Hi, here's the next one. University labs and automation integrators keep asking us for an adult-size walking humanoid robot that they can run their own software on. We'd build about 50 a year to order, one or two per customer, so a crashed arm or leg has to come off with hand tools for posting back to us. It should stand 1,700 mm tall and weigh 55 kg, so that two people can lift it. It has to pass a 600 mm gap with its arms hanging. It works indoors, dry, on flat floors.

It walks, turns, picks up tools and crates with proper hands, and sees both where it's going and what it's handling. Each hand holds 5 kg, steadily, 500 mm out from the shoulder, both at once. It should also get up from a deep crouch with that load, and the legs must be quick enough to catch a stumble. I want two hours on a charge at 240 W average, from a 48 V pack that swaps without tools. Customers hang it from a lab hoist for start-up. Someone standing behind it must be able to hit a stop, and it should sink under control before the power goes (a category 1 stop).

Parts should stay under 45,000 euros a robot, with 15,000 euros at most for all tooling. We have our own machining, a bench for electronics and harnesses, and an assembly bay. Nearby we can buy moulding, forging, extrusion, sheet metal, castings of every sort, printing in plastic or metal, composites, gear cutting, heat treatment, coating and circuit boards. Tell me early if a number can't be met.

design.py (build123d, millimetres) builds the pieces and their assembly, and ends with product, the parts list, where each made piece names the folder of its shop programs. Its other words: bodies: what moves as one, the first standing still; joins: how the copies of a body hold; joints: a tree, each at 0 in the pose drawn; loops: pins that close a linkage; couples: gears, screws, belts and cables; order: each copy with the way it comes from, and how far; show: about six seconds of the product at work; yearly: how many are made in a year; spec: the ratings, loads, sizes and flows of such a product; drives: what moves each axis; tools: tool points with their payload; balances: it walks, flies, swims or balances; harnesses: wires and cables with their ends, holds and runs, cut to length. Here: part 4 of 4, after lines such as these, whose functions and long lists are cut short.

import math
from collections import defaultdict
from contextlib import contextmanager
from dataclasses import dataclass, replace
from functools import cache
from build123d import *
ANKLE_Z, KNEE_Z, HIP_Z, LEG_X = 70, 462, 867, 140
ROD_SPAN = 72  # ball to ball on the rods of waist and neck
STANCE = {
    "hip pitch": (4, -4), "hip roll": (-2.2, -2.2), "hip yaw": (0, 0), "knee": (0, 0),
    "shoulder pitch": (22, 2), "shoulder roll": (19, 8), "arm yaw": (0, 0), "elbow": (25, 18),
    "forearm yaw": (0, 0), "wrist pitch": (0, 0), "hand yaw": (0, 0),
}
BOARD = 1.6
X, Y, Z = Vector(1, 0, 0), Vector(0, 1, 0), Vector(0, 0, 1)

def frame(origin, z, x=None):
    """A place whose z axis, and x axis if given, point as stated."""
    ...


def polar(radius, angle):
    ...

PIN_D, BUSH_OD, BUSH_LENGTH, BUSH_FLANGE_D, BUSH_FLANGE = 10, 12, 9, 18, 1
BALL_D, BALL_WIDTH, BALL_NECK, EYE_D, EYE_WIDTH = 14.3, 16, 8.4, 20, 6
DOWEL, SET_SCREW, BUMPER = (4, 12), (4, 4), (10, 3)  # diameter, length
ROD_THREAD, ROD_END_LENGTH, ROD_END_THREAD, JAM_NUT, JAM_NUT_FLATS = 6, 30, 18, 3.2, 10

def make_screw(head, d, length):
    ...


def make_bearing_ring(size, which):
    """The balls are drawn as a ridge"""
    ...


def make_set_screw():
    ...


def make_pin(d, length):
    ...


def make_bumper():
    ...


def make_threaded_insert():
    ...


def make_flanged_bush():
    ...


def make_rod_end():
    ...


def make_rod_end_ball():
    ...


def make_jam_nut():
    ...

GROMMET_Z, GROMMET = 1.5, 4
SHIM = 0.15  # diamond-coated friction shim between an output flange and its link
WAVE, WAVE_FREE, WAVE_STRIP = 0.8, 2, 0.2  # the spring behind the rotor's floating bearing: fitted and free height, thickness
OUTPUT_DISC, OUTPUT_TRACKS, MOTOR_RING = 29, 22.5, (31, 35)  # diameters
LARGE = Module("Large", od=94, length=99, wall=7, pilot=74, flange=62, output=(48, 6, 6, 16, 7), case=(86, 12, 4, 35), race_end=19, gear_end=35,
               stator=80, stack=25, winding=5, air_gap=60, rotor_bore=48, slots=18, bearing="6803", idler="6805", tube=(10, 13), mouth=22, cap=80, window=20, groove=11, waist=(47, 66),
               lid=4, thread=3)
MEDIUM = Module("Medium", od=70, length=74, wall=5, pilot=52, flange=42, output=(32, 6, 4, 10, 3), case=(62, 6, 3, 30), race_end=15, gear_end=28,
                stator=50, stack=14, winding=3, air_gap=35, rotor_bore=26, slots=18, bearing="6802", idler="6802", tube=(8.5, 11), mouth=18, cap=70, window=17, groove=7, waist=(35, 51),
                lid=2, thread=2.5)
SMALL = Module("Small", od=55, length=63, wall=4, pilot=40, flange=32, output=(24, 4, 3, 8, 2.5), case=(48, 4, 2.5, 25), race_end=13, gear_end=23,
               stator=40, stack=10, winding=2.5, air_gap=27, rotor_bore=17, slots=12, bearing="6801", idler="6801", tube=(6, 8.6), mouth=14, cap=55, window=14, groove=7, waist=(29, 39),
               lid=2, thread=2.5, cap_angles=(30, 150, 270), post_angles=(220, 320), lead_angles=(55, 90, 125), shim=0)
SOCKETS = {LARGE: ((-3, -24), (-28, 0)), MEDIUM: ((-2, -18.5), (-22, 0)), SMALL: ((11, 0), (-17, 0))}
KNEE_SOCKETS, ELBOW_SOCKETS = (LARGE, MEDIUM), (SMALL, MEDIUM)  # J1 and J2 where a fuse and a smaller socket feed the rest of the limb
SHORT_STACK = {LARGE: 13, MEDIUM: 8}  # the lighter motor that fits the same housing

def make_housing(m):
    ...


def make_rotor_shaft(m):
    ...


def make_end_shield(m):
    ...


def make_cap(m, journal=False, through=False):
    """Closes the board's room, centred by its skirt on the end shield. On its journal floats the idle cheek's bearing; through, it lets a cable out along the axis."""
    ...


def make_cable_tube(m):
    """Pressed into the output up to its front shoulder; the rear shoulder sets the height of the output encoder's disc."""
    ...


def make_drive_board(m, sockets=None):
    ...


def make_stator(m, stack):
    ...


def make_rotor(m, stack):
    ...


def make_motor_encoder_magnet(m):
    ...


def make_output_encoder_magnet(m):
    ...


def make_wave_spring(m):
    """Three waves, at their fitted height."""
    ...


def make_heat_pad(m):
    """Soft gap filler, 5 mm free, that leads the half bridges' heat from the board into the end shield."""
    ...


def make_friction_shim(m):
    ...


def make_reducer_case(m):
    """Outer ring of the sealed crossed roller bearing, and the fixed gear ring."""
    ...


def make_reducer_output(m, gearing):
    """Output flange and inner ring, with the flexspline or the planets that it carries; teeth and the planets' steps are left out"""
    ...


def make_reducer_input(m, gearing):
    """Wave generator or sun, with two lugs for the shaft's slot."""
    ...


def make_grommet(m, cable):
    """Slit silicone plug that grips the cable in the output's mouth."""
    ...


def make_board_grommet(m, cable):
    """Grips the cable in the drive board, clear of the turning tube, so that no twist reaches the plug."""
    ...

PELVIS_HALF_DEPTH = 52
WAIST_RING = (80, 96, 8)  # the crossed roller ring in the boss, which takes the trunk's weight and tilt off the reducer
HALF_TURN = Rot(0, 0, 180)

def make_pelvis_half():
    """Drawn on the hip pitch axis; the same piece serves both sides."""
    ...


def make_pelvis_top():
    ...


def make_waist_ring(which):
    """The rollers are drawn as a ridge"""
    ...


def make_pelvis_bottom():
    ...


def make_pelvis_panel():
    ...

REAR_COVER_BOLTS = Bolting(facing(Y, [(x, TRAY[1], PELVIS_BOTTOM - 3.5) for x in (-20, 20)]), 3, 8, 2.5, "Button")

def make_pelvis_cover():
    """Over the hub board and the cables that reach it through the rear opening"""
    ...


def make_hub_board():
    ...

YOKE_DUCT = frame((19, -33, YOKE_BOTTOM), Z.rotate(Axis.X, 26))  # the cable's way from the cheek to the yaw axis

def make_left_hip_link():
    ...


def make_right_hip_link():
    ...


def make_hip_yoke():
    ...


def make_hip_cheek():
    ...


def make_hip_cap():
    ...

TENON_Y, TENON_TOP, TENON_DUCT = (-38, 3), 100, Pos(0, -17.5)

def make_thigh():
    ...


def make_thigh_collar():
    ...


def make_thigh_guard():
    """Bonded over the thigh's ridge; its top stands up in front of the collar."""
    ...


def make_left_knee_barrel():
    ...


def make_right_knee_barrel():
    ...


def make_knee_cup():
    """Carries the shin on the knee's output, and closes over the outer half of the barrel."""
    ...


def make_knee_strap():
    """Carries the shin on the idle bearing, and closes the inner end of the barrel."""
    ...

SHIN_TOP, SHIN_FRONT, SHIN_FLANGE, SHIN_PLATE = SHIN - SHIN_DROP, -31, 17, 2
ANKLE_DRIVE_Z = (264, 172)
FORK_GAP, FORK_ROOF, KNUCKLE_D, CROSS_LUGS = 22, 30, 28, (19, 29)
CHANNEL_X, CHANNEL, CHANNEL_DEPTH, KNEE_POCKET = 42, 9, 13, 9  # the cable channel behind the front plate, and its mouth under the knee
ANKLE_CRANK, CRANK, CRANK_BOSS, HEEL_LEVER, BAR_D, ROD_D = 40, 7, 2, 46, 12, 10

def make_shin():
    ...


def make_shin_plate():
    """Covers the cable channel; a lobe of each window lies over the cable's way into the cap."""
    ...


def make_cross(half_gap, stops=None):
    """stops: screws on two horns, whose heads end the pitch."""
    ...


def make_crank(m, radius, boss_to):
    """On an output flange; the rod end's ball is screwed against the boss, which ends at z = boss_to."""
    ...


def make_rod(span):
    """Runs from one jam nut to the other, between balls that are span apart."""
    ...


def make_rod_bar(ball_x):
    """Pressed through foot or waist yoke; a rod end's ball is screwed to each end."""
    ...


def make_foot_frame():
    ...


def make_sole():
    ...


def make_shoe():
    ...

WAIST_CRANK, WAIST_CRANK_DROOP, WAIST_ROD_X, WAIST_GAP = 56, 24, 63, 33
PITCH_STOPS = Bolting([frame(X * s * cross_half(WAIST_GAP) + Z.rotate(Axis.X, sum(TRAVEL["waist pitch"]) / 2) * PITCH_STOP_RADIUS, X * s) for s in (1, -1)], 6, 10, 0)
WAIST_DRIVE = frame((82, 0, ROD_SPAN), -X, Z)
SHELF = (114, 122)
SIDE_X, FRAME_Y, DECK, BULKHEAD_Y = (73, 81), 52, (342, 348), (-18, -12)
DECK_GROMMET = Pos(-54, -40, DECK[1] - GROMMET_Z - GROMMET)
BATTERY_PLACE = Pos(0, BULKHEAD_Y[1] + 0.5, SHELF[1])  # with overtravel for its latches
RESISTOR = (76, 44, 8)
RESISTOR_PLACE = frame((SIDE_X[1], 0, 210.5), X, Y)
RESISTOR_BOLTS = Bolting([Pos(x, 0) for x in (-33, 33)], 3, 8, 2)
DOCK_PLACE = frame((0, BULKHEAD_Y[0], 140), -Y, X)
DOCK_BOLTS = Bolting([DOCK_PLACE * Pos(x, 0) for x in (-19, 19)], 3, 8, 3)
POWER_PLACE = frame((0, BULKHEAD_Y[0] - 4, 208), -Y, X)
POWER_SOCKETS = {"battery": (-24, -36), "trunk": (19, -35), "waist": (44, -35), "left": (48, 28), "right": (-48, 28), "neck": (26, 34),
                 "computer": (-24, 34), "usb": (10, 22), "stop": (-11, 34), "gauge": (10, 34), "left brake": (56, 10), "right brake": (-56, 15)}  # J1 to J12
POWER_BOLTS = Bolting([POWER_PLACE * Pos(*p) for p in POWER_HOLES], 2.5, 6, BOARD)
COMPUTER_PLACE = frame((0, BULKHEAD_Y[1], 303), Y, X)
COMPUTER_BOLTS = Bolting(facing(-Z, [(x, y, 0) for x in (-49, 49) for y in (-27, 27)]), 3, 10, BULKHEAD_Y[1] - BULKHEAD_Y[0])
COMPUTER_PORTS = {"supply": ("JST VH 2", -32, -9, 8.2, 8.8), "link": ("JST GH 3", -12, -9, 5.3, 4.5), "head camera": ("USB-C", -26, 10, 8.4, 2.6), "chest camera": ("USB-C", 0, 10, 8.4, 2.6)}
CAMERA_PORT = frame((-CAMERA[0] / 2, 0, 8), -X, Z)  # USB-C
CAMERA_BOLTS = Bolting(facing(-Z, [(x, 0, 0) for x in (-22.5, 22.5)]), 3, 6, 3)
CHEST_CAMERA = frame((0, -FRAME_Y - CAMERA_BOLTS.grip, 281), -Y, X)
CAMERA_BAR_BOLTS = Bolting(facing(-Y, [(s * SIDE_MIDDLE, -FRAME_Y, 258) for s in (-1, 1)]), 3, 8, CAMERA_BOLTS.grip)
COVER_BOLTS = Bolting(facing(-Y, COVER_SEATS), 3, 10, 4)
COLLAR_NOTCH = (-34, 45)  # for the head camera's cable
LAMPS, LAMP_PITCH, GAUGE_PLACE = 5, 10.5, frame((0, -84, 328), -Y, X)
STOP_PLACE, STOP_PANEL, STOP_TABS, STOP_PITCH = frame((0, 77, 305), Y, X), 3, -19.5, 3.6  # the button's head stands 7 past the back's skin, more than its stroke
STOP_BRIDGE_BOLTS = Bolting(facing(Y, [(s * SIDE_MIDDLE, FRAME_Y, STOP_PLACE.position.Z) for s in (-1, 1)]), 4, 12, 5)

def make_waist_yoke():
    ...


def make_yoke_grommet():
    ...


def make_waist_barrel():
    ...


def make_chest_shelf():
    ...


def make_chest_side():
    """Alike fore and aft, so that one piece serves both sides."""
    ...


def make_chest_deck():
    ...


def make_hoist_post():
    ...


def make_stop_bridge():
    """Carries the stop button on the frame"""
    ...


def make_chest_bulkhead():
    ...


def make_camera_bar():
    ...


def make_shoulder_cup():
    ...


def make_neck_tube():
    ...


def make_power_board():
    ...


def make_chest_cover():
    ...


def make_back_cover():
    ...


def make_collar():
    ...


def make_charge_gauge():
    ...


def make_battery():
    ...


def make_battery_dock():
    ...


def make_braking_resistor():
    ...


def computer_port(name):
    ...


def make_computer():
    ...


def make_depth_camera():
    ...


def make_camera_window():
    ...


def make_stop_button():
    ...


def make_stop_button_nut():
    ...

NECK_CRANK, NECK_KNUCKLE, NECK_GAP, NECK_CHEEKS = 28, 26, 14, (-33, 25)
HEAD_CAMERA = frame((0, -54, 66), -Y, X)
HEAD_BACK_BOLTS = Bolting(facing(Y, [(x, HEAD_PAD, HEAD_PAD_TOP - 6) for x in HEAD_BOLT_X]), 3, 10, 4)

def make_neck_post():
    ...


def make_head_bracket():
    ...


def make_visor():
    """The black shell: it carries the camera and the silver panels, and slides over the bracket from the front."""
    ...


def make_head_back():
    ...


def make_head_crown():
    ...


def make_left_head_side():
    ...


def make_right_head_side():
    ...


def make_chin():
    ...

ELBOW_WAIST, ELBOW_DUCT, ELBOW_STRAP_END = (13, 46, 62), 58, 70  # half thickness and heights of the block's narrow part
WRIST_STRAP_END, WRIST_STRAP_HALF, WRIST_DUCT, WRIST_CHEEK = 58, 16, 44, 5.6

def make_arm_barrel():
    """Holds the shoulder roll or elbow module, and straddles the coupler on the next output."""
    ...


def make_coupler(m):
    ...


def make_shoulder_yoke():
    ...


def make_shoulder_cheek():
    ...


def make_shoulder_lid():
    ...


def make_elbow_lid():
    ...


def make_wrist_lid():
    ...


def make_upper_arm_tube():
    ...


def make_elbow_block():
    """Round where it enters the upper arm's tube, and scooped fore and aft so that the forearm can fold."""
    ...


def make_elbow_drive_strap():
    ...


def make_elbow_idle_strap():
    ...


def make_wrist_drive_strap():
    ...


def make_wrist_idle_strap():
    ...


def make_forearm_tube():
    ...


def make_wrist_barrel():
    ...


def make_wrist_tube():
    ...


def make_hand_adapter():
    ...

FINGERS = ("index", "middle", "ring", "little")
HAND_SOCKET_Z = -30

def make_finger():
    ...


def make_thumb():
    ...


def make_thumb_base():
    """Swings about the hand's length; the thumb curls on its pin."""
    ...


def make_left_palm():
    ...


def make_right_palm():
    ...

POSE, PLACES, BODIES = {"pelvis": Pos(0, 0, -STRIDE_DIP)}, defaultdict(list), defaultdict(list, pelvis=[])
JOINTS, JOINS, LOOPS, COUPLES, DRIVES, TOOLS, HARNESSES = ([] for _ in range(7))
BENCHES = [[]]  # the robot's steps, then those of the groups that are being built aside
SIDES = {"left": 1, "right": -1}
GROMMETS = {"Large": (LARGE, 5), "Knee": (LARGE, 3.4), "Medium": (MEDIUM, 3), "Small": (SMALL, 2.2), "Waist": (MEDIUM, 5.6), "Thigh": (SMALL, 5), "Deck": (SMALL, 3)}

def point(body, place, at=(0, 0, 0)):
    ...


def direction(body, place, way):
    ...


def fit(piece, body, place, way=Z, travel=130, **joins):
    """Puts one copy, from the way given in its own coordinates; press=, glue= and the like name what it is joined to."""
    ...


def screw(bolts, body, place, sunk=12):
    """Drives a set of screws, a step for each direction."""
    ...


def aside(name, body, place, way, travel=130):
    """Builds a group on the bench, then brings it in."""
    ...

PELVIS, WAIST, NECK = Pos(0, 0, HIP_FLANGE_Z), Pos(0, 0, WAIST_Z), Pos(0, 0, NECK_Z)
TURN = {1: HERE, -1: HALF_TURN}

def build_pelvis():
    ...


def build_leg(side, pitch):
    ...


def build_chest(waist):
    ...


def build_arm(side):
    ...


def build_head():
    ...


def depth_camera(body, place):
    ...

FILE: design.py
def build_robot():
    hub, waist, hips = build_pelvis()
    for side in SIDES:
        build_leg(side, hips[side])
    waist_drives, sides = build_chest(waist)
    computer = fit("Computer", "chest", WAIST * COMPUTER_PLACE, Z, 80)
    screw(COMPUTER_BOLTS, "chest", WAIST * COMPUTER_PLACE)
    dock = fit("Battery dock", "chest", WAIST * DOCK_PLACE, Z, 60)
    screw(DOCK_BOLTS, "chest", WAIST)
    power = fit("Power board", "chest", WAIST * POWER_PLACE, Z, 50)
    screw(POWER_BOLTS, "chest", WAIST)
    resistors = {}
    for side, s in SIDES.items():
        resistors[side] = fit("Braking resistor", "chest", WAIST * TURN[s] * RESISTOR_PLACE, Z, 20)
        screw(RESISTOR_BOLTS, "chest", WAIST * TURN[s] * RESISTOR_PLACE)
    with aside("stop bridge", "chest", WAIST, Y, 30):
        fit("Stop bridge", "chest", WAIST * STOP_PLACE)
        stop = fit("Stop button", "chest", WAIST * STOP_PLACE, Z, 35)
        fit("Stop button nut", "chest", WAIST * STOP_PLACE, -Z, 35)
    screw(STOP_BRIDGE_BOLTS, "chest", WAIST, 20)
    shoulders = {side: build_arm(side) for side in SIDES}
    with aside("chest camera", "chest", WAIST, -Y, 20):
        fit("Camera bar", "chest", WAIST)
        chest_camera = depth_camera("chest", WAIST * CHEST_CAMERA)
    screw(CAMERA_BAR_BOLTS, "chest", WAIST)
    neck, nod, pinned, gauge, head_camera, grommet, visor_on = build_head()
    fit("Head back", "head", NECK, Y, 30)
    screw(HEAD_BACK_BOLTS, "head", NECK)
    fit("Pelvis cover", "pelvis", PELVIS, Y, 70)
    screw(REAR_COVER_BOLTS, "pelvis", PELVIS)
    fit("Chest cover", "chest", WAIST, -Y, 110)
    screw(COVER_BOLTS, "chest", WAIST)
    fit("Back cover", "chest", WAIST, Y, 110)
    screw(COVER_BOLTS, "chest", WAIST * HALF_TURN)
    battery = fit("Battery", "chest", WAIST * BATTERY_PLACE, Y, 110)
    JOINS.extend([battery, plate, "snap"] for plate in sides)
    wire_chest(power, dock, computer, hub, waist, waist_drives, shoulders, neck, nod, pinned, gauge, chest_camera, head_camera, grommet, visor_on, stop, resistors)


# ---------------------------------------------------------------- wiring
# Rails. VBAT, 48 V from the battery through the dock and a 30 A blade fuse, the pack's own limit. +48V, behind the power board's two switches in series,
#   feeds the branches of FUSES. +12V, 5 A, from the power board's converter: computer and its fan. 5 V, 0.7 A each, from the computer's USB ports: the
#   two cameras. Each board makes its own 12 V, 5 V and 3.3 V. The controller shares 30 A among the drives, and 50 A for half a second, which the fuses bear;
#   a hip or knee takes 21 A at rated torque and full speed, and a brisk rise from a squat 25 A in all.
# Drives. Each motor is soldered to the drive board in its module, which also reads its two encoders; no joint has a brake. The modules hang in
#   daisy chains of 48 V and CAN: a lead enters a module by the cap's window, or by the hollow shaft, where it twists between two grommets. It is laid
#   untwisted at the middle of the joint's travel. Over 57.5 V the power board switches two braking resistors on, 970 W together.
# Stop. Each of the button's two contacts opens one switch after 1.5 s, in which the controller lowers the robot. The controller can open both at once,
#   on a fault or on the remote stop that the computer's radio receives, and closes them only on a new start.
# Sensors. The inertial sensor sits on the hub board, on the legs' bus. The power board joins the three buses to the computer's USB.

# A branch's fuse in amps, and the gauge of its supply wires; every wire and contact behind a fuse bears its current. The hub board fuses legs and waist
# yaw, the knee's board the ankles, the elbow's board forearm and hand, and the power board the rest.
FUSES = {"trunk": (30, 20), "leg": (25, 20), "ankles": (10, 20), "waist": (10, 20), "arm": (8, 22), "forearm": (3, 24), "neck": (3, 24), "brake": (5, 20)}
BUS_PINS = {LARGE: "++H---+++L--", MEDIUM: "+H-+L-", SMALL: "+HL-", "trunk": "+++H---+++L---"}  # Micro-Fit 2x6 and 2x3, JST XH 4, Micro-Fit 2x7
BUS_WIRES = {"+": ("+48V", "red"), "-": ("GND", "black"), "H": ("CAN_H", "yellow"), "L": ("CAN_L", "green")}
# Free lengths of each lead, from end to hold to end
FREE_LENGTHS = {
    "hip pitch lead": [65, 115], "waist yaw lead": [120], "hip roll lead": [18, 90, 145], "hip yaw lead": [18, 95, 135, 90, 18], "knee lead": [182, 133],
    "upper ankle lead": [18, 90, 115, 145], "lower ankle lead": [80, 80], "shoulder roll lead": [11, 70, 100, 70, 11], "arm yaw lead": [70, 70, 11],
    "elbow lead": [140, 45, 70, 11], "forearm lead": [75, 55, 13], "wrist lead": [65, 55, 13], "hand yaw lead": [45], "hand lead": [13, 55, 90],
    "battery lead": [100], "trunk": [75, 275, 185], "waist lead": [140], "waist link": [120], "shoulder lead": [150], "brake lead": [80],
    "neck lead": [100, 55], "head lead": [13, 55, 80, 100], "computer supply": [90], "computer link": [105], "gauge lead": [120], "stop lead": [70, 105, 105],
    "chest camera cable": [130], "head camera cable": [75, 335, 135],
}


@dataclass
class Stop:
    """An end or a hold of a harness."""

    kind: str
    entry: dict
    pins: str = ""


def through(body, place, *points):
    return [point(body, place, p) for p in points]


def board_end(board, ref, pins="", **more):
    return Stop("ends", {"board": board, "ref": ref, **more}, pins)


def unit_end(copy, by, body, place, **more):
    """A socket or terminal of a bought unit, with z out of it and x along its pins."""
    return Stop("ends", {"on": copy, "by": by, "at": point(body, place), "out": direction(body, place, Z), "row": direction(body, place, X), **more})


def hold(how, piece, body, place, at, along=Z):
    """A cable tie or a strip of tape on a piece of a body."""
    copy = next(c for c in BODIES[body] if c.startswith(piece))
    return Stop("holds", {**({"tie": copy} if how == "tie" else {"by": how, "on": copy}), "at": point(body, place, at), "along": direction(body, place, along)})


def gripped(grommet, body, place, z):
    return Stop("holds", {"by": grommet, "at": point(body, place, Z * z), "along": direction(body, place, Z)})


def module_end(drive, ref):
    """The crimped contacts are threaded through the joints, and then pushed into their housing."""
    early = {"after": drive.built} if drive.prewired else {}
    return board_end(drive.board, ref, BUS_PINS[drive.sockets[ref]], fitted_in_place=True, keyed="not needed: like sockets carry the same bus", **early)


def by_window(drive, lid=False):
    """From J1 out of the cap's window: sideways, or through the lid."""
    m, y = drive.m, SOCKETS[drive.m][0][1]
    way = [(m.cap / 4 + 2, 0.6 * y, m.board_top + 4.5), (m.cap / 2 - 7, 0, m.length) if lid else (m.cap / 2 - 3, -1, m.board_top + 5)]
    return [module_end(drive, "J1"), *through(drive.case, drive.place, *(way if y else [(m.cap / 2 - 3, 0, m.length)] * lid))]


def output_grommet(drive):
    return gripped(drive.grommet, drive.case, drive.place, GROMMET_Z + GROMMET / 2)


def by_tube(drive):
    """From J2 through the board's grommet and down the hollow shaft, to the grommet in the output."""
    relief = gripped(drive.relief, drive.case, drive.place, drive.m.board + BOARD / 2)
    return [module_end(drive, "J2"), *through(drive.case, drive.place, (-4, 0, drive.m.board_top + 4.5)), relief, output_grommet(drive)]


def over_tube(drive):
    """From J2 across the board and out of the window."""
    m = drive.m
    return [module_end(drive, "J2"), *through(drive.case, drive.place, (8, 2, m.board_top + 5), (m.cap / 2 - 3, 4, m.board_top + 5))]


def harness(name, after, way, side="", cover=None, **conductors):
    """A lead from end a to end b, by the holds and points on its way."""
    entry, via, lengths = {"name": f"{side} {name}".strip().capitalize(), "after": after, "ends": {}, "holds": {}, **conductors}, [], iter(FREE_LENGTHS.get(name, [0] * 9))
    for step in way:
        if isinstance(step, Stop):
            key = "ab"[len(entry["ends"])] if step.kind == "ends" else f"h{len(entry['holds']) + 1}"
            entry[step.kind][key] = step.entry
            via += [key] if step is way[-1] else [key, next(lengths)]
        else:
            via.append(list(step))
    HARNESSES.append({**entry, "runs": [{"via": via, "cover": cover} if cover else via]})


def bus(name, after, out, middle, back, fuse, side="", supply=None, can=None):
    """Supply and CAN in fine-stranded wire; out and back each begin at a socket. supply and can: the first board's own names for them."""
    first, second, wires, (amps, gauge) = out[0].pins, back[0].pins, [], FUSES[fuse]
    for sign, (net, colour) in BUS_WIRES.items():
        source = {"+": f"+48V_{supply}>" * bool(supply), "-": ""}.get(sign, f"CAN_{can}_{sign}>" * bool(can))
        pairs = list(zip(*([k for k, pin in enumerate(pins, 1) if pin == sign] for pins in (first, second))))
        size, load = (gauge, amps / len(pairs)) if sign in "+-" else (26, 0.05)
        wires += [[source.upper() + net, f"a.{i}", f"b.{k}", f"AWG{size} flex PTFE {colour}", load] for i, k in pairs]
    harness(name, after, [*out, *middle, *reversed(back)], side, "twisted", wires=wires)


def pair(nets, gauge, amps, colours=("red", "black")):
    return [[net, f"a.{k}", f"b.{k}", f"AWG{gauge} silicone {colour}", amps] for k, (net, colour) in enumerate(zip(nets, colours), 1)]


def groove(drive, length, depth):
    """From an output's mouth along the groove in the link that it turns."""
    return through(drive.output, drive.out, (2, 0, 0), (drive.m.mouth / 2 + 3, 0, -depth), (length, 0, -depth))


def wire_pelvis(hub, waist, hips, after):
    for (side, s), ref in zip(SIDES.items(), ("J2", "J3")):
        way = through("pelvis", PELVIS, (s * 26, 84, 14), (s * 14, 66, 33), (s * 10, 35, 16), (s * 15, 14, 2))
        way.insert(2, hold("tape", f"Pelvis half-{1 if s > 0 else 2}", "pelvis", PELVIS, (s * 10.8, PELVIS_HALF_DEPTH - 1, 32), Y))
        bus("hip pitch lead", after, [board_end(hub, ref, BUS_PINS[LARGE], keyed="by its length")], way, by_window(hips[side], lid=True), "leg", side, side)
    way = through("pelvis", PELVIS, (-12, 73, 14), (-4, 62, 42), (0, 46, 42))
    bus("waist yaw lead", after, [board_end(hub, "J4", BUS_PINS[MEDIUM])], way, by_window(waist), "waist", supply="waist")


def wire_leg(side, pitch, roll, yaw, knee, upper, lower, grommet, barrel_in, shin_on):
    s = SIDES[side]
    at_hip, at_knee, at_ankle = (Pos(s * LEG_X, 0, z) for z in (HIP_Z, KNEE_Z, ANKLE_Z))
    way = groove(pitch, 32, 5) + through(roll.case, roll.place, (62, 0, 50), (52, 0, 62), (51, 0, 78))
    bus("hip roll lead", pitch.bolted, by_tube(pitch), way, by_window(roll), "leg", side)
    way = groove(roll, 30, 4) + through(roll.output, at_hip * YOKE_DUCT, Z * 44, Z * 16) + groove(yaw, 30, 5)[::-1]
    bus("hip yaw lead", roll.bolted, by_tube(roll), way, by_tube(yaw), "leg", side)
    way = [*through(knee.case, at_knee, (0, -38, 210), (0, -34, 135)), gripped(grommet, knee.case, at_knee * TENON_DUCT, TENON_TOP - GROMMET / 2)]
    way += through(knee.case, at_knee * TENON_DUCT, Z * 62) + through(knee.case, knee.place, (50.5, 0, 62), (50, 0, 78))
    bus("knee lead", barrel_in, by_window(yaw, lid=True), way, by_window(knee), "leg", side)
    front, (high, low) = SHIN_FRONT + 6.5, ANKLE_DRIVE_Z
    channel = [(-s * x, front, high + z) for x, z in (polar(CHANNEL_X, a) for a in (60, 40, 18))]
    way = groove(knee, 48, 5.5) + through(knee.output, knee.out, (55, 0, -2), (57, 0, 8), (57, 0, 24))
    way += [hold("tape", "Shin", knee.output, at_ankle, (s * 8, -9, SHIN_TOP - KNEE_POCKET + 2), Vector(s, 1).normalized()), *through(knee.output, at_ankle, (-s * 6, front, SHIN_TOP - 19), *channel)]
    bus("upper ankle lead", shin_on, by_tube(knee), way, over_tube(upper), "ankles", side, "out")
    way = through(knee.output, at_ankle, *((-s * CHANNEL_X, front, z) for z in (high - 16, low + 16)))
    way.insert(1, hold("tape", "Shin", knee.output, at_ankle, (-s * CHANNEL_X, SHIN_FRONT + CHANNEL_DEPTH - 2, (high + low) / 2)))
    bus("lower ankle lead", shin_on, by_window(upper), way, by_window(lower), "ankles", side)


def wire_arm(side, pitch, roll, yaw, bend, twist, nod, spin, tube_on, palm):
    bus("shoulder roll lead", roll.bolted, by_tube(pitch), groove(pitch, 33, 2.8) + groove(roll, 40, 5.5)[::-1], by_tube(roll), "arm", side)
    bus("arm yaw lead", yaw.saddled, by_window(roll), groove(yaw, 22, 4.7)[::-1], by_tube(yaw), "arm", side)
    way = through(yaw.case, yaw.place, (22, 0, 92)) + through(bend.output, bend.out, (74, 0, 24), (ELBOW_DUCT + 1, 0, 10), (ELBOW_DUCT - 2, 0, 0))
    way += [hold("tape", "Elbow drive strap", bend.output, bend.out, (40, 0, -3.9), X), *groove(bend, 24, 4.5)[::-1]]
    bus("elbow lead", bend.bolted, by_window(yaw, lid=True), way, by_tube(bend), "arm", side)
    bus("forearm lead", twist.saddled, by_window(bend), groove(twist, 22, 4.7)[::-1], by_tube(twist), "forearm", side, "out")
    way = through(nod.output, nod.out, (WRIST_DUCT - 1, 0, 1)) + groove(nod, 35, 4.2)[::-1]
    bus("wrist lead", nod.bolted, by_window(twist), way, by_tube(nod), "forearm", side)
    bus("hand yaw lead", tube_on, by_window(nod), [], by_window(spin, lid=True), "forearm", side)
    socket = unit_end(palm, "JST XH 4", spin.output, spin.place * Pos(0, 0, HAND_SOCKET_Z), fitted_in_place=True)
    coil = [(*polar(8, 90 * k), -14 - 2 * k) for k in range(5)]
    bus("hand lead", spin.bolted, by_tube(spin), through(spin.output, spin.place, (0, 0, -6), *coil), [replace(socket, pins=BUS_PINS[SMALL])], "forearm", side)

def wire_chest(power, dock, computer, hub, waist, waist_drives, shoulders, neck, nod, pinned, gauge, chest_camera, head_camera, grommet, after, stop, resistors):
    chest = lambda *points: through("chest", WAIST, *points)
    socket = lambda name, m=None, **more: board_end(power, f"J{list(POWER_SOCKETS).index(name) + 1}", BUS_PINS.get(m, ""), keyed="by its length", **more)
    port = lambda name: unit_end(computer, COMPUTER_PORTS[name][0], "chest", WAIST * COMPUTER_PLACE * computer_port(name))
    way = [socket("battery", mm2=6), *chest((-20, -72, 164), (-6, -64, 143)), unit_end(dock, "solder", "chest", WAIST * DOCK_PLACE * Pos(0, 0, 6), pitch=8)]
    harness("battery lead", after, way, wires=pair(("GND", "BATTERY"), 10, FUSES["trunk"][0], ("black", "red")))

    way = [*chest((22, -54, 165), (26, -54, 140)), hold("tie", "Chest shelf", "chest", WAIST, (6, -54, SHELF[1] + 3.2), X), *chest((-12, -45, 119), (-3, -36, 94), (0, 10, 70), (0, 44, 36), (0, 50, 0))]
    way += [*through("waist", WAIST, (0, 26, -23), (0, 6, -30)), output_grommet(waist), *through("pelvis", PELVIS, (0, 0, 36), (0, 12, 20), (0, 32, 21), (0, 50, 25), (0, 70, 25), (0, 85, 10))]
    bus("trunk", after, [socket("trunk", "trunk")], way, [board_end(hub, "J1", BUS_PINS["trunk"], fitted_in_place=True)], "trunk", can="legs")
    way = chest((42, -51, 166), (24, -36, 132), (16, -16, 114))
    bus("waist lead", after, [socket("waist", MEDIUM)], way, by_window(waist_drives[0]), "waist", supply="waist", can="left")
    bus("waist link", after, over_tube(waist_drives[0]), chest((8, 3, 113), (-8, 0, 113)), by_window(waist_drives[1]), "waist")
    for side, s in SIDES.items():
        way = chest((s * 54, -49, 239), (s * 62, -44, 248), (s * 65, -26, 270), (s * 66, -10, 275), (s * 80, 0, 269))
        bus("shoulder lead", after, [socket(side, MEDIUM)], way, by_window(shoulders[side], lid=True), "arm", side, side, side)
        lead = unit_end(resistors[side], "lead", "chest", WAIST * frame((s * (SIDE_X[1] + 5), 10 - RESISTOR[0] / 2, 222), -Y, Z), pitch=4)
        way = [socket(f"{side} brake"), *chest((s * 62, -56, 221), (s * 77, -62, 222), (s * 88, -50, 222)), lead]
        harness("brake lead", after, way, side, wires=pair((f"+48V_{side.upper()}_BRAKE", f"CHOPPER_{side.upper()}"), *reversed(FUSES["brake"])))
    way = [*chest((26, -41, 251), (26, -28, 290)), hold("tape", "Chest bulkhead", "chest", WAIST, (18, BULKHEAD_Y[0] - 1.7, 328))]
    bus("neck lead", after, [socket("neck", SMALL)], way, by_window(neck, lid=True), "neck", supply="neck", can="right")
    way = [*groove(neck, 20, 6), *through("head", NECK, (-11, 27, -13), (-18, 19, 3)), hold("tie", "Head bracket", "head", NECK, (-19, 14.7, 18)), *through("head", NECK, (-32, 24, 36), (-56, 38, 56))]
    bus("head lead", pinned, by_tube(neck), way, by_window(nod), "neck")

    harness("computer supply", after, [socket("computer"), *chest((-26, -48, 250), (-30, -38, 274), (-32, -32, 290)), port("supply")], wires=pair(("+12V", "GND"), 20, 3.4))
    wires = pair(("USB_DM", "USB_DP", "GND"), 26, 0.05, ("white", "green", "black"))
    harness("computer link", after, [socket("usb"), *chest((5, -41, 234), (0, -40, 255), (-10, -28, 288)), port("link")], cover="twisted", wires=wires)
    lead = unit_end(gauge, "lead", "chest", WAIST * GAUGE_PLACE * frame((10, 0, -4), -Z, X), pitch=2)
    harness("gauge lead", after, [socket("gauge"), *chest((10, -42, 252), (10, -44, 295), (10, -60, 325)), lead], wires=pair(("GAUGE", "GND"), 26, 0.02))
    tabs = unit_end(stop, "solder", "chest", WAIST * STOP_PLACE * frame((0, 0, STOP_TABS), -Z, X), pitch=STOP_PITCH)
    way = [socket("stop"), *chest((-11, -42, 251), (-22, -24, 264)), hold("tape", "Chest bulkhead", "chest", WAIST, (-44, BULKHEAD_Y[0] - 1.6, 266), X)]
    way += [*chest((-64, -22, 284), (-69, -10, 312)), hold("tape", "Chest side-2", "chest", WAIST, (1.8 - SIDE_X[0], 26, 326), Y), *chest((-62, 44, 322), (-34, 50, 314), (-10, 46, 306)), tabs]
    harness("stop lead", after, way, cover="twisted", wires=pair(("FEED_A", "STOP_A", "FEED_B", "STOP_B"), 26, 0.01, ("red", "black", "white", "blue")))

    usb = [{"kind": "USB flex robot cable", "d": 3, "from": "a", "to": "b", "amps": 0.7}]
    plug = WAIST * CHEST_CAMERA * CAMERA_PORT
    way = [port("chest camera"), *chest((-4, -52, 318), (-30, -63, 326), (-54, -63, 312)), unit_end(chest_camera, "USB-C", "chest", plug, exit=Z, after=chest_camera)]
    harness("chest camera cable", after, way, cables=usb)
    way = [port("head camera"), *chest((-32, -46, 300), (-50, -43, 322)), gripped(grommet, "chest", WAIST * DECK_GROMMET, GROMMET_Z + GROMMET / 2)]
    way += [*chest((-53, -18, 364), (-40, 28, 362), (*COLLAR_NOTCH, 384)), *through("head", NECK, (-36, 54, -32), (-34, 32, -8)), hold("tie", "Head bracket", "head", NECK, (-29, 14.8, 14))]
    way += [*through("head", NECK, (-42, 10, 34), (-67, -20, 43), (-79, -46, 62)), unit_end(head_camera, "USB-C", "head", NECK * HEAD_CAMERA * CAMERA_PORT, after=head_camera)]
    harness("head camera cable", after, way, cables=usb)


build_robot()

# ---------------------------------------------------------------- parts list

STRONG, ALLOY, NYLON = "aluminium 7075-T6", "aluminium 6061-T6", "PA12"
SATIN, BLACK, SILVER_PAINT, BLACK_PAINT = "aluminium", "black anodised", "#dcdde0 paint", "#1c1e23 paint"
PIECES = {}


def made(material, finish, *names):
    PIECES.update({name: {"folder": name.lower().replace(" ", "_"), "material": material, "finish": finish} for name in names})


def bought(name, what, material=None, finish=None, grams=None, **more):
    PIECES[name] = {"bought": what, **({"material": material, "finish": finish, "grams": grams} if material else {}), **more}


made(STRONG, SATIN, "Pelvis half", "Pelvis top", "Pelvis bottom", "Hip yoke", "Hip cheek", "Thigh collar", "Left knee barrel", "Right knee barrel", "Knee cup", "Knee strap", "Shin",
     "Ankle crank", "Foot frame", "Waist yoke", "Waist barrel", "Waist crank", "Shoulder yoke", "Shoulder cheek", "Elbow drive strap", "Elbow idle strap", "Wrist drive strap",
     "Wrist idle strap", "Neck post", "Neck crank", "Upper ankle rod", "Lower ankle rod", "Short rod", "Hoist post")
made(ALLOY, SATIN, "Stop bridge", "Chest shelf", "Chest side", "Chest deck", "Chest bulkhead", "Shoulder cup", "Upper arm tube", "Elbow block", "Forearm tube", "Wrist barrel", "Wrist tube")
made(STRONG, BLACK, "Left hip link", "Right hip link", "Arm barrel", "Medium coupler", "Small coupler")
made(ALLOY, BLACK, "Neck tube", "Head bracket", "Hand adapter")
made("aluminium 5052-H32", SATIN, "Pelvis panel", "Hip cap", "Shin plate", "Camera bar")
made("aluminium A356", SATIN, "Thigh")
made("alloy steel 42CrMo4", "nickel", "Ankle cross", "Waist cross", "Heel bar", "Waist bar")
made("rubber NR", "black rubber", "Sole")
made(NYLON, SILVER_PAINT, "Chest cover", "Back cover", "Pelvis cover", "Thigh guard", "Shoulder lid", "Elbow lid", "Wrist lid", "Head crown", "Left head side", "Right head side", "Chin")
for cover in ("Chest cover", "Back cover"):
    PIECES[cover]["inside"] = BLACK_PAINT
made(NYLON, BLACK_PAINT, "Collar", "Visor", "Head back", "Shoe")
made("FR4", "green", "Power board", "Hub board", "Knee drive board", "Elbow drive board")

# motor as sold, grams of stator and rotor
MOTORS = {
    "Large": ("frameless torque motor 80 x 25, bore 48, 48 V, 2.4 N m, 9.2 N m peak, 4000 rpm", 440, 190),
    "Large short": ("frameless torque motor 80 x 13, bore 48, 48 V, 1.4 N m, 4.8 N m peak, 4000 rpm", 260, 102),
    "Medium": ("frameless torque motor 50 x 14, bore 26, 48 V, 0.42 N m, 1.2 N m peak, 6000 rpm", 113, 49),
    "Medium short": ("frameless torque motor 50 x 8, bore 26, 48 V, 0.27 N m, 0.7 N m peak, 6000 rpm", 74, 29),
    "Small": ("frameless torque motor 40 x 10, bore 17, 48 V, 0.16 N m, 0.48 N m peak, 4000 rpm", 64, 27),
}
# reducer as sold, grams of case, output and input
REDUCERS = {
    (LARGE, "planetary"): ("compound planetary reducer 94, hollow, aluminium case, 40 to 1, 110 N m, with sealed crossed roller bearing", 450, 330, 20),
    (MEDIUM, "planetary"): ("compound planetary reducer 70, hollow, aluminium case, 70 to 1, 30 N m, 90 N m peak, with sealed crossed roller bearing", 190, 115, 15),
    (MEDIUM, "strain wave"): ("strain wave reducer, high-torque hollow unit 20, 160 to 1, 52 N m, 120 N m peak, with sealed crossed roller bearing", 290, 145, 75),
    (SMALL, "strain wave"): ("strain wave reducer, high-torque hollow unit 14, 100 to 1, 14 N m mean, 36 N m peak, with sealed crossed roller bearing", 150, 70, 28),
}
for size, (motor, stator_grams, rotor_grams) in MOTORS.items():
    bought(f"{size} stator", motor, "laminated silicon steel", "copper", stator_grams)
    bought(f"{size} rotor", motor, "steel ring with neodymium magnets", "nickel", rotor_grams)
for module in (LARGE, MEDIUM, SMALL):
    size = module.name
    made(ALLOY, BLACK, f"{size} housing")
    made(ALLOY, SATIN, f"{size} end shield", f"{size} cap", f"{size} cable tube")
    made(STRONG, SATIN, f"{size} rotor shaft", f"{size} journal cap")
    made("FR4", "green", f"{size} drive board")
    bought(f"{size} motor encoder magnet", f"encoder ring {MOTOR_RING[1]}, bore {module.journal}, {module.slots + 2} poles on its face", "steel with bonded neodymium", "nickel", 6)
    bought(f"{size} output encoder magnet", f"nonius encoder disc {OUTPUT_DISC}, bore {module.tube_end:g}, 32 and 31 pole pairs", "steel with bonded ferrite", "blackened steel", 6)
    bought(f"{size} wave spring", f"wave spring washer for bearing {module.bearing}, {WAVE_FREE} high when free, 20 N at {WAVE}", "spring steel", "bright steel", 0.2, flexible=True)
for module, grams in ((LARGE, 6), (MEDIUM, 3)):
    bought(f"{module.name} heat pad", f"thermal gap pad 5 mm, 6 W/mK, die-cut for module {module.od}", "silicone", "#8fa3b8 plastic", grams)
    bought(f"{module.name} friction shim", f"diamond-coated friction shim {SHIM} for reducer flange {module.flange}", "spring steel", "nickel", grams / 3)
for size in ("Large", "Knee", "Medium", "Small"):
    bought(f"{size} board grommet", f"slit cable grommet for a hole of {GROMMETS[size][0].board_hole:g} in {BOARD}, bore {GROMMETS[size][1]}", "silicone", "black rubber", 0.3)
made(ALLOY, SATIN, "Medium through cap")
for size, (module, bore) in GROMMETS.items():
    bought(f"{size} cable grommet", f"slit cable grommet {module.mouth} x {bore} x {GROMMET}", "silicone", "black rubber", 1)
for (module, gearing), (reducer, case_grams, output_grams, input_grams) in REDUCERS.items():
    bought(f"{module.name} {gearing} case", reducer, "bearing steel", "blackened steel", case_grams)
    bought(f"{module.name} {gearing} output", reducer, "bearing steel", "ground steel", output_grams, threads=module.output_bolts.threads())
    bought(f"{module.name} {gearing} input", reducer, "bearing steel", "ground steel", input_grams)
for piece in PLACES:
    kind, _, size = piece.partition(" screw ")
    if kind == "Set":
        bought(piece, f"ISO4026 M{SET_SCREW[0]}x{SET_SCREW[1]}")
    elif size:
        bought(piece, dict(Cap="ISO4762 {} 12.9", Button="ISO7380 {}", Countersunk="ISO10642 {}")[kind].format(size.split()[0]))
    elif piece.startswith("Bearing"):
        bought(piece, f"BEARING {piece.split()[1]}")
    elif piece.startswith("Dowel pin"):
        bought(piece, f"ISO2338 {piece.split()[2]}")
for which, grams in (("inner", 50), ("outer", 60)):
    bought(f"Waist bearing {which} ring", "slim crossed roller bearing {} x {} x {}, sealed, 11 kN static".format(*WAIST_RING), "bearing steel", "ground steel", grams)
bought("Battery bumper", "FOOT {}x{}".format(*BUMPER))
bought("Braking resistor", "flat aluminium-clad braking resistor with leads, 6.8 ohm, 50 W on a plate, 500 W for 5 s", "aluminium", "aluminium", 55)
bought("Yoke grommet", "flanged open grommet 16 x 13 x 10", "silicone", "black rubber", 1)
bought("Flanged bush", "flanged composite bush 10 x 12 x 9, flange 18", "mild steel strip with sintered bronze and PTFE lining", "tin-plated steel", 3.4)
bought("Jam nut", "ISO4035 M6")
bought("Threaded insert", "INSERT M3x6")
ROD_END_NAME = "wide-angle rod end M6, male, bore 6, tilts 27 deg, 6 kN"
bought("Rod end", ROD_END_NAME, "zinc steel", "zinc steel", 13, threads=[{"male": True, "d": ROD_THREAD, "pitch": 1, "from": [0, 0, -ROD_END_LENGTH], "to": [0, 0, -12]}])
bought("Rod end ball", ROD_END_NAME, "bearing steel", "chrome", 8)
HAND_NAME = "five-finger hand with six self-locking screw actuators and encoders, 48 V, CAN, 540 g"
for piece, grams in (("Left palm", 410), ("Right palm", 410), ("Finger", 24), ("Thumb base", 10), ("Thumb", 24)):
    bought(piece, HAND_NAME, "aluminium, polymer and rubber", "#1c1e23 plastic", grams)
CAMERA_NAME = "stereo depth camera 90 x 25 x 25, USB-C, 5 V 3.5 W"
bought("Depth camera", CAMERA_NAME, "aluminium", "aluminium", 70, threads=CAMERA_BOLTS.threads())
bought("Camera window", CAMERA_NAME, "glass", "#14202e plastic", 2)
bought("Computer", "embedded computer with graphics module, heat sink and fan, 12 V 40 W", "aluminium", BLACK, 520, threads=COMPUTER_BOLTS.threads())
bought("Battery", "quick-release lithium-ion battery 13S, 48 V 10 Ah, 480 Wh, 30 A, with protection, thermistor and switch", "PC-ABS V0", "dark grey plastic", 3300)
bought("Battery dock", "blind-mate battery connector, 2 floating poles, 60 V 60 A", "PA6-GF30 V0", "black plastic", 16)
bought("Charge gauge", "battery gauge module with five LEDs, 48 V", "FR4", "white plastic", 5)
STOP_NAME = "mushroom stop switch, short body, 16 mm bush, 30 mm head, twist release, 2 NC, solder tabs"
bought("Stop button", STOP_NAME, "PA6", "#c0281e plastic", 18, threads=[{"male": True, "d": 16, "pitch": 1, "from": [0, 0, 0], "to": [0, 0, -15]}])
bought("Stop button nut", STOP_NAME, "PA6", "black plastic", 1, threads=[{"male": False, "d": 16, "pitch": 1, "from": [0, 0, -STOP_PANEL], "to": [0, 0, -STOP_PANEL - 4]}])


def copies(piece, part):
    return [place * part for place in PLACES[piece]]


if __name__ == "__main__":
    assembly = Compound(children=[
        *copies("Pelvis half", make_pelvis_half()),  # Pelvis half
        *copies("Pelvis top", make_pelvis_top()),  # Pelvis top
        *copies("Pelvis bottom", make_pelvis_bottom()),  # Pelvis bottom
        *copies("Hip yoke", make_hip_yoke()),  # Hip yoke
        *copies("Hip cheek", make_hip_cheek()),  # Hip cheek
        *copies("Thigh collar", make_thigh_collar()),  # Thigh collar
        *copies("Left knee barrel", make_left_knee_barrel()),  # Left knee barrel
        *copies("Right knee barrel", make_right_knee_barrel()),  # Right knee barrel
        *copies("Knee cup", make_knee_cup()),  # Knee cup
        *copies("Knee strap", make_knee_strap()),  # Knee strap
        *copies("Shin", make_shin()),  # Shin
        *copies("Ankle crank", make_crank(MEDIUM, ANKLE_CRANK, -CRANK - CRANK_BOSS)),  # Ankle crank
        *copies("Foot frame", make_foot_frame()),  # Foot frame
        *copies("Waist yoke", make_waist_yoke()),  # Waist yoke
        *copies("Waist barrel", make_waist_barrel()),  # Waist barrel
        *copies("Waist crank", make_crank(MEDIUM, WAIST_CRANK, WAIST_DRIVE.position.X - WAIST_ROD_X - BALL_WIDTH / 2)),  # Waist crank
        *copies("Shoulder yoke", make_shoulder_yoke()),  # Shoulder yoke
        *copies("Shoulder cheek", make_shoulder_cheek()),  # Shoulder cheek
        *copies("Elbow drive strap", make_elbow_drive_strap()),  # Elbow drive strap
        *copies("Elbow idle strap", make_elbow_idle_strap()),  # Elbow idle strap
        *copies("Wrist drive strap", make_wrist_drive_strap()),  # Wrist drive strap
        *copies("Wrist idle strap", make_wrist_idle_strap()),  # Wrist idle strap
        *copies("Neck post", make_neck_post()),  # Neck post
        *copies("Neck crank", make_crank(SMALL, NECK_CRANK, -CRANK - CRANK_BOSS)),  # Neck crank
        *copies("Upper ankle rod", make_rod(ANKLE_DRIVE_Z[0])),  # Upper ankle rod
        *copies("Lower ankle rod", make_rod(ANKLE_DRIVE_Z[1])),  # Lower ankle rod
        *copies("Short rod", make_rod(ROD_SPAN)),  # Short rod
        *copies("Chest shelf", make_chest_shelf()),  # Chest shelf
        *copies("Chest side", make_chest_side()),  # Chest side
        *copies("Chest deck", make_chest_deck()),  # Chest deck
        *copies("Chest bulkhead", make_chest_bulkhead()),  # Chest bulkhead
        *copies("Shoulder cup", make_shoulder_cup()),  # Shoulder cup
        *copies("Upper arm tube", make_upper_arm_tube()),  # Upper arm tube
        *copies("Elbow block", make_elbow_block()),  # Elbow block
        *copies("Forearm tube", make_forearm_tube()),  # Forearm tube
        *copies("Wrist barrel", make_wrist_barrel()),  # Wrist barrel
        *copies("Wrist tube", make_wrist_tube()),  # Wrist tube
        *copies("Left hip link", make_left_hip_link()),  # Left hip link
        *copies("Right hip link", make_right_hip_link()),  # Right hip link
        *copies("Arm barrel", make_arm_barrel()),  # Arm barrel
        *copies("Medium coupler", make_coupler(MEDIUM)),  # Medium coupler
        *copies("Small coupler", make_coupler(SMALL)),  # Small coupler
        *copies("Neck tube", make_neck_tube()),  # Neck tube
        *copies("Head bracket", make_head_bracket()),  # Head bracket
        *copies("Hand adapter", make_hand_adapter()),  # Hand adapter
        *copies("Pelvis panel", make_pelvis_panel()),  # Pelvis panel
        *copies("Hip cap", make_hip_cap()),  # Hip cap
        *copies("Shin plate", make_shin_plate()),  # Shin plate
        *copies("Camera bar", make_camera_bar()),  # Camera bar
        *copies("Thigh", make_thigh()),  # Thigh
        *copies("Ankle cross", make_cross(FORK_GAP)),  # Ankle cross
        *copies("Waist cross", make_cross(WAIST_GAP, PITCH_STOPS)),  # Waist cross
        *copies("Heel bar", make_rod_bar(ANKLE_CRANK)),  # Heel bar
        *copies("Waist bar", make_rod_bar(WAIST_ROD_X)),  # Waist bar
        *copies("Sole", make_sole()),  # Sole
        *copies("Chest cover", make_chest_cover()),  # Chest cover
        *copies("Back cover", make_back_cover()),  # Back cover
        *copies("Pelvis cover", make_pelvis_cover()),  # Pelvis cover
        *copies("Thigh guard", make_thigh_guard()),  # Thigh guard
        *copies("Shoulder lid", make_shoulder_lid()),  # Shoulder lid
        *copies("Elbow lid", make_elbow_lid()),  # Elbow lid
        *copies("Wrist lid", make_wrist_lid()),  # Wrist lid
        *copies("Head crown", make_head_crown()),  # Head crown
        *copies("Left head side", make_left_head_side()),  # Left head side
        *copies("Right head side", make_right_head_side()),  # Right head side
        *copies("Chin", make_chin()),  # Chin
        *copies("Collar", make_collar()),  # Collar
        *copies("Visor", make_visor()),  # Visor
        *copies("Head back", make_head_back()),  # Head back
        *copies("Shoe", make_shoe()),  # Shoe
        *copies("Power board", make_power_board()),  # Power board
        *copies("Hub board", make_hub_board()),  # Hub board
        *copies("Hoist post", make_hoist_post()),  # Hoist post
        *copies("Stop bridge", make_stop_bridge()),  # Stop bridge
        *copies("Knee drive board", make_drive_board(LARGE, KNEE_SOCKETS)),  # Knee drive board
        *copies("Elbow drive board", make_drive_board(MEDIUM, ELBOW_SOCKETS)),  # Elbow drive board
        *copies("Large stator", make_stator(LARGE, LARGE.stack)),  # Large stator
        *copies("Large rotor", make_rotor(LARGE, LARGE.stack)),  # Large rotor
        *copies("Large short stator", make_stator(LARGE, SHORT_STACK[LARGE])),  # Large short stator
        *copies("Large short rotor", make_rotor(LARGE, SHORT_STACK[LARGE])),  # Large short rotor
        *copies("Medium stator", make_stator(MEDIUM, MEDIUM.stack)),  # Medium stator
        *copies("Medium rotor", make_rotor(MEDIUM, MEDIUM.stack)),  # Medium rotor
        *copies("Medium short stator", make_stator(MEDIUM, SHORT_STACK[MEDIUM])),  # Medium short stator
        *copies("Medium short rotor", make_rotor(MEDIUM, SHORT_STACK[MEDIUM])),  # Medium short rotor
        *copies("Small stator", make_stator(SMALL, SMALL.stack)),  # Small stator
        *copies("Small rotor", make_rotor(SMALL, SMALL.stack)),  # Small rotor
        *copies("Large housing", make_housing(LARGE)),  # Large housing
        *copies("Large end shield", make_end_shield(LARGE)),  # Large end shield
        *copies("Large cap", make_cap(LARGE)),  # Large cap
        *copies("Large cable tube", make_cable_tube(LARGE)),  # Large cable tube
        *copies("Large rotor shaft", make_rotor_shaft(LARGE)),  # Large rotor shaft
        *copies("Large journal cap", make_cap(LARGE, journal=True)),  # Large journal cap
        *copies("Large drive board", make_drive_board(LARGE)),  # Large drive board
        *copies("Large motor encoder magnet", make_motor_encoder_magnet(LARGE)),  # Large motor encoder magnet
        *copies("Large output encoder magnet", make_output_encoder_magnet(LARGE)),  # Large output encoder magnet
        *copies("Medium housing", make_housing(MEDIUM)),  # Medium housing
        *copies("Medium end shield", make_end_shield(MEDIUM)),  # Medium end shield
        *copies("Medium cap", make_cap(MEDIUM)),  # Medium cap
        *copies("Medium cable tube", make_cable_tube(MEDIUM)),  # Medium cable tube
        *copies("Medium rotor shaft", make_rotor_shaft(MEDIUM)),  # Medium rotor shaft
        *copies("Medium journal cap", make_cap(MEDIUM, journal=True)),  # Medium journal cap
        *copies("Medium drive board", make_drive_board(MEDIUM)),  # Medium drive board
        *copies("Medium motor encoder magnet", make_motor_encoder_magnet(MEDIUM)),  # Medium motor encoder magnet
        *copies("Medium output encoder magnet", make_output_encoder_magnet(MEDIUM)),  # Medium output encoder magnet
        *copies("Small housing", make_housing(SMALL)),  # Small housing
        *copies("Small end shield", make_end_shield(SMALL)),  # Small end shield
        *copies("Small cap", make_cap(SMALL)),  # Small cap
        *copies("Small cable tube", make_cable_tube(SMALL)),  # Small cable tube
        *copies("Small rotor shaft", make_rotor_shaft(SMALL)),  # Small rotor shaft
        *copies("Small journal cap", make_cap(SMALL, journal=True)),  # Small journal cap
        *copies("Small drive board", make_drive_board(SMALL)),  # Small drive board
        *copies("Small motor encoder magnet", make_motor_encoder_magnet(SMALL)),  # Small motor encoder magnet
        *copies("Small output encoder magnet", make_output_encoder_magnet(SMALL)),  # Small output encoder magnet
        *copies("Medium through cap", make_cap(MEDIUM, through=True)),  # Medium through cap
        *copies("Large cable grommet", make_grommet(*GROMMETS["Large"])),  # Large cable grommet
        *copies("Medium cable grommet", make_grommet(*GROMMETS["Medium"])),  # Medium cable grommet
        *copies("Small cable grommet", make_grommet(*GROMMETS["Small"])),  # Small cable grommet
        *copies("Waist cable grommet", make_grommet(*GROMMETS["Waist"])),  # Waist cable grommet
        *copies("Thigh cable grommet", make_grommet(*GROMMETS["Thigh"])),  # Thigh cable grommet
        *copies("Knee cable grommet", make_grommet(*GROMMETS["Knee"])),  # Knee cable grommet
        *copies("Deck cable grommet", make_grommet(*GROMMETS["Deck"])),  # Deck cable grommet
        *copies("Large board grommet", make_board_grommet(*GROMMETS["Large"])),  # Large board grommet
        *copies("Knee board grommet", make_board_grommet(*GROMMETS["Knee"])),  # Knee board grommet
        *copies("Medium board grommet", make_board_grommet(*GROMMETS["Medium"])),  # Medium board grommet
        *copies("Small board grommet", make_board_grommet(*GROMMETS["Small"])),  # Small board grommet
        *copies("Large wave spring", make_wave_spring(LARGE)),  # Large wave spring
        *copies("Medium wave spring", make_wave_spring(MEDIUM)),  # Medium wave spring
        *copies("Small wave spring", make_wave_spring(SMALL)),  # Small wave spring
        *copies("Large heat pad", make_heat_pad(LARGE)),  # Large heat pad
        *copies("Medium heat pad", make_heat_pad(MEDIUM)),  # Medium heat pad
        *copies("Large friction shim", make_friction_shim(LARGE)),  # Large friction shim
        *copies("Medium friction shim", make_friction_shim(MEDIUM)),  # Medium friction shim
        *copies("Waist bearing inner ring", make_waist_ring("inner")),  # Waist bearing inner ring
        *copies("Waist bearing outer ring", make_waist_ring("outer")),  # Waist bearing outer ring
        *copies("Large planetary case", make_reducer_case(LARGE)),  # Large planetary case
        *copies("Large planetary output", make_reducer_output(LARGE, "planetary")),  # Large planetary output
        *copies("Large planetary input", make_reducer_input(LARGE, "planetary")),  # Large planetary input
        *copies("Medium planetary case", make_reducer_case(MEDIUM)),  # Medium planetary case
        *copies("Medium planetary output", make_reducer_output(MEDIUM, "planetary")),  # Medium planetary output
        *copies("Medium planetary input", make_reducer_input(MEDIUM, "planetary")),  # Medium planetary input
        *copies("Medium strain wave case", make_reducer_case(MEDIUM)),  # Medium strain wave case
        *copies("Medium strain wave output", make_reducer_output(MEDIUM, "strain wave")),  # Medium strain wave output
        *copies("Medium strain wave input", make_reducer_input(MEDIUM, "strain wave")),  # Medium strain wave input
        *copies("Small strain wave case", make_reducer_case(SMALL)),  # Small strain wave case
        *copies("Small strain wave output", make_reducer_output(SMALL, "strain wave")),  # Small strain wave output
        *copies("Small strain wave input", make_reducer_input(SMALL, "strain wave")),  # Small strain wave input
        *copies("Bearing 6802 inner ring", make_bearing_ring("6802", "inner")),  # Bearing 6802 inner ring
        *copies("Bearing 6802 outer ring", make_bearing_ring("6802", "outer")),  # Bearing 6802 outer ring
        *copies("Cap screw M2.5x6 with thread lock", make_screw("Cap", 2.5, 6)),  # Cap screw M2.5x6 with thread lock
        *copies("Cap screw M3x30 with thread lock", make_screw("Cap", 3, 30)),  # Cap screw M3x30 with thread lock
        *copies("Cap screw M2.5x20 with thread lock", make_screw("Cap", 2.5, 20)),  # Cap screw M2.5x20 with thread lock
        *copies("Bearing 6803 inner ring", make_bearing_ring("6803", "inner")),  # Bearing 6803 inner ring
        *copies("Bearing 6803 outer ring", make_bearing_ring("6803", "outer")),  # Bearing 6803 outer ring
        *copies("Cap screw M4x35 with thread lock", make_screw("Cap", 4, 35)),  # Cap screw M4x35 with thread lock
        *copies("Cap screw M5x12 with thread lock", make_screw("Cap", 5, 12)),  # Cap screw M5x12 with thread lock
        *copies("Countersunk screw M3x8 with thread lock", make_screw("Countersunk", 3, 8)),  # Countersunk screw M3x8 with thread lock
        *copies("Cap screw M6x16 with thread lock", make_screw("Cap", 6, 16)),  # Cap screw M6x16 with thread lock
        *copies("Cap screw M3x10 with thread lock", make_screw("Cap", 3, 10)),  # Cap screw M3x10 with thread lock
        *copies("Bearing 6805 inner ring", make_bearing_ring("6805", "inner")),  # Bearing 6805 inner ring
        *copies("Bearing 6805 outer ring", make_bearing_ring("6805", "outer")),  # Bearing 6805 outer ring
        *copies("Cap screw M5x16 with thread lock", make_screw("Cap", 5, 16)),  # Cap screw M5x16 with thread lock
        *copies("Button screw M2.5x6 with thread lock", make_screw("Button", 2.5, 6)),  # Button screw M2.5x6 with thread lock
        *copies("Cap screw M4x10 with thread lock", make_screw("Cap", 4, 10)),  # Cap screw M4x10 with thread lock
        *copies("Button screw M3x8 with thread lock", make_screw("Button", 3, 8)),  # Button screw M3x8 with thread lock
        *copies("Dowel pin 10x20", make_pin(PIN_D, 20)),  # Dowel pin 10x20
        *copies("Dowel pin 10x60", make_pin(PIN_D, 60)),  # Dowel pin 10x60
        *copies("Cap screw M6x25 with thread lock", make_screw("Cap", 6, 25)),  # Cap screw M6x25 with thread lock
        *copies("Cap screw M4x12 with thread lock", make_screw("Cap", 4, 12)),  # Cap screw M4x12 with thread lock
        *copies("Dowel pin 10x80", make_pin(PIN_D, 80)),  # Dowel pin 10x80
        *copies("Cap screw M3x8 with thread lock", make_screw("Cap", 3, 8)),  # Cap screw M3x8 with thread lock
        *copies("Button screw M3x10 with thread lock", make_screw("Button", 3, 10)),  # Button screw M3x10 with thread lock
        *copies("Bearing 6801 inner ring", make_bearing_ring("6801", "inner")),  # Bearing 6801 inner ring
        *copies("Bearing 6801 outer ring", make_bearing_ring("6801", "outer")),  # Bearing 6801 outer ring
        *copies("Cap screw M2.5x25 with thread lock", make_screw("Cap", 2.5, 25)),  # Cap screw M2.5x25 with thread lock
        *copies("Countersunk screw M3x10 with thread lock", make_screw("Countersunk", 3, 10)),  # Countersunk screw M3x10 with thread lock
        *copies("Cap screw M3x6 with thread lock", make_screw("Cap", 3, 6)),  # Cap screw M3x6 with thread lock
        *copies("Dowel pin 10x45", make_pin(PIN_D, 45)),  # Dowel pin 10x45
        *copies("Dowel pin 4x12", make_pin(*DOWEL)),  # Dowel pin 4x12
        *copies("Set screw with thread lock", make_set_screw()),  # Set screw with thread lock
        *copies("Cap screw M6x10 with thread lock", make_screw("Cap", 6, 10)),  # Cap screw M6x10 with thread lock
        *copies("Battery bumper", make_bumper()),  # Battery bumper
        *copies("Braking resistor", make_braking_resistor()),  # Braking resistor
        *copies("Yoke grommet", make_yoke_grommet()),  # Yoke grommet
        *copies("Flanged bush", make_flanged_bush()),  # Flanged bush
        *copies("Jam nut", make_jam_nut()),  # Jam nut
        *copies("Threaded insert", make_threaded_insert()),  # Threaded insert
        *copies("Rod end", make_rod_end()),  # Rod end
        *copies("Rod end ball", make_rod_end_ball()),  # Rod end ball
        *copies("Left palm", make_left_palm()),  # Left palm
        *copies("Right palm", make_right_palm()),  # Right palm
        *copies("Finger", make_finger()),  # Finger
        *copies("Thumb base", make_thumb_base()),  # Thumb base
        *copies("Thumb", make_thumb()),  # Thumb
        *copies("Depth camera", make_depth_camera()),  # Depth camera
        *copies("Camera window", make_camera_window()),  # Camera window
        *copies("Computer", make_computer()),  # Computer
        *copies("Battery", make_battery()),  # Battery
        *copies("Battery dock", make_battery_dock()),  # Battery dock
        *copies("Charge gauge", make_charge_gauge()),  # Charge gauge
        *copies("Stop button", make_stop_button()),  # Stop button
        *copies("Stop button nut", make_stop_button_nut()),  # Stop button nut
    ])


def move(seconds, trunk=None, **sides):
    angles = dict(trunk or {})
    for side, s in SIDES.items():
        for joint, angle in {**sides.get("both", {}), **sides.get(side, {})}.items():
            angles[f"{side} {joint}"] = round(angle - STANCE.get(joint, (0, 0))[s < 0], 1)
    return {"move": angles, "seconds": seconds}


def leg(pitch, roll, yaw, knee, ankle, edge=0):
    return {"hip pitch": pitch, "hip roll": roll, "hip yaw": yaw, "knee": knee, "upper ankle crank": ankle + edge, "lower ankle crank": ankle - edge}


def arm(*angles):
    return dict(zip(("shoulder pitch", "shoulder roll", "arm yaw", "elbow", "forearm yaw", "wrist pitch", "hand yaw"), angles))


def grip(fingers, thumb):
    return {**{f"{name} finger": fingers for name in FINGERS}, "thumb swing": thumb, "thumb": thumb / 2}


SWING, PUSH = {**leg(-50, 4, 8, 80, 15, 5), **arm(25, 14, 0, 25)}, {**leg(0, -2, 0, 4, 0), **arm(-25, 12, 0, 55)}
SHOW = [
    move(0.7, left=SWING, right=PUSH),
    move(0.8, left=PUSH, right=SWING),
    move(0.5, both={**leg(0, -2, 0, 4, 0), **arm(0, 16, 0, 40)}),
    move(1.0, {"waist yaw": 35, "left waist crank": 16, "right waist crank": 10, "neck yaw": 15, "neck crank": 20}, both=arm(-35, 16, -8, 55, 10, 15, 10)),
    move(0.7, both=grip(55, 20)),
    move(1.2, {"waist yaw": -35, "left waist crank": 0, "right waist crank": 0, "neck yaw": -25, "neck crank": 5}, both=arm(-50, 16, -8, 70, 10, -10, 10)),
    move(0.7, both=grip(0, 0)),
    move(1.0, {"waist yaw": 0, "neck yaw": 0, "neck crank": 0}, left=arm(5, 14, 0, 25, 0, 0, 0), right=arm(-70, 35, 30, 95, -45, 0, -30)),
    move(0.4, right={"arm yaw": -5}),
    move(0.4, right={"arm yaw": 35}),
    move(1.0, right=arm(2, 10, 0, 18, 0, 0, 0)),
]

product = {
    "name": "Walking humanoid robot",
    "yearly": 50,
    "pieces": PIECES,
    "bodies": BODIES,
    "joins": JOINS,
    "joints": JOINTS,
    "loops": LOOPS,
    "couples": COUPLES,
    "drives": DRIVES,
    "tools": TOOLS,
    "balances": True,
    "harnesses": HARNESSES,
    "order": BENCHES[0],
    "show": SHOW,
    "spec": {"size": [None, None, 1700], "grams": 55000, "volts": 48, "watts": 240, "run_hours": 2},
}
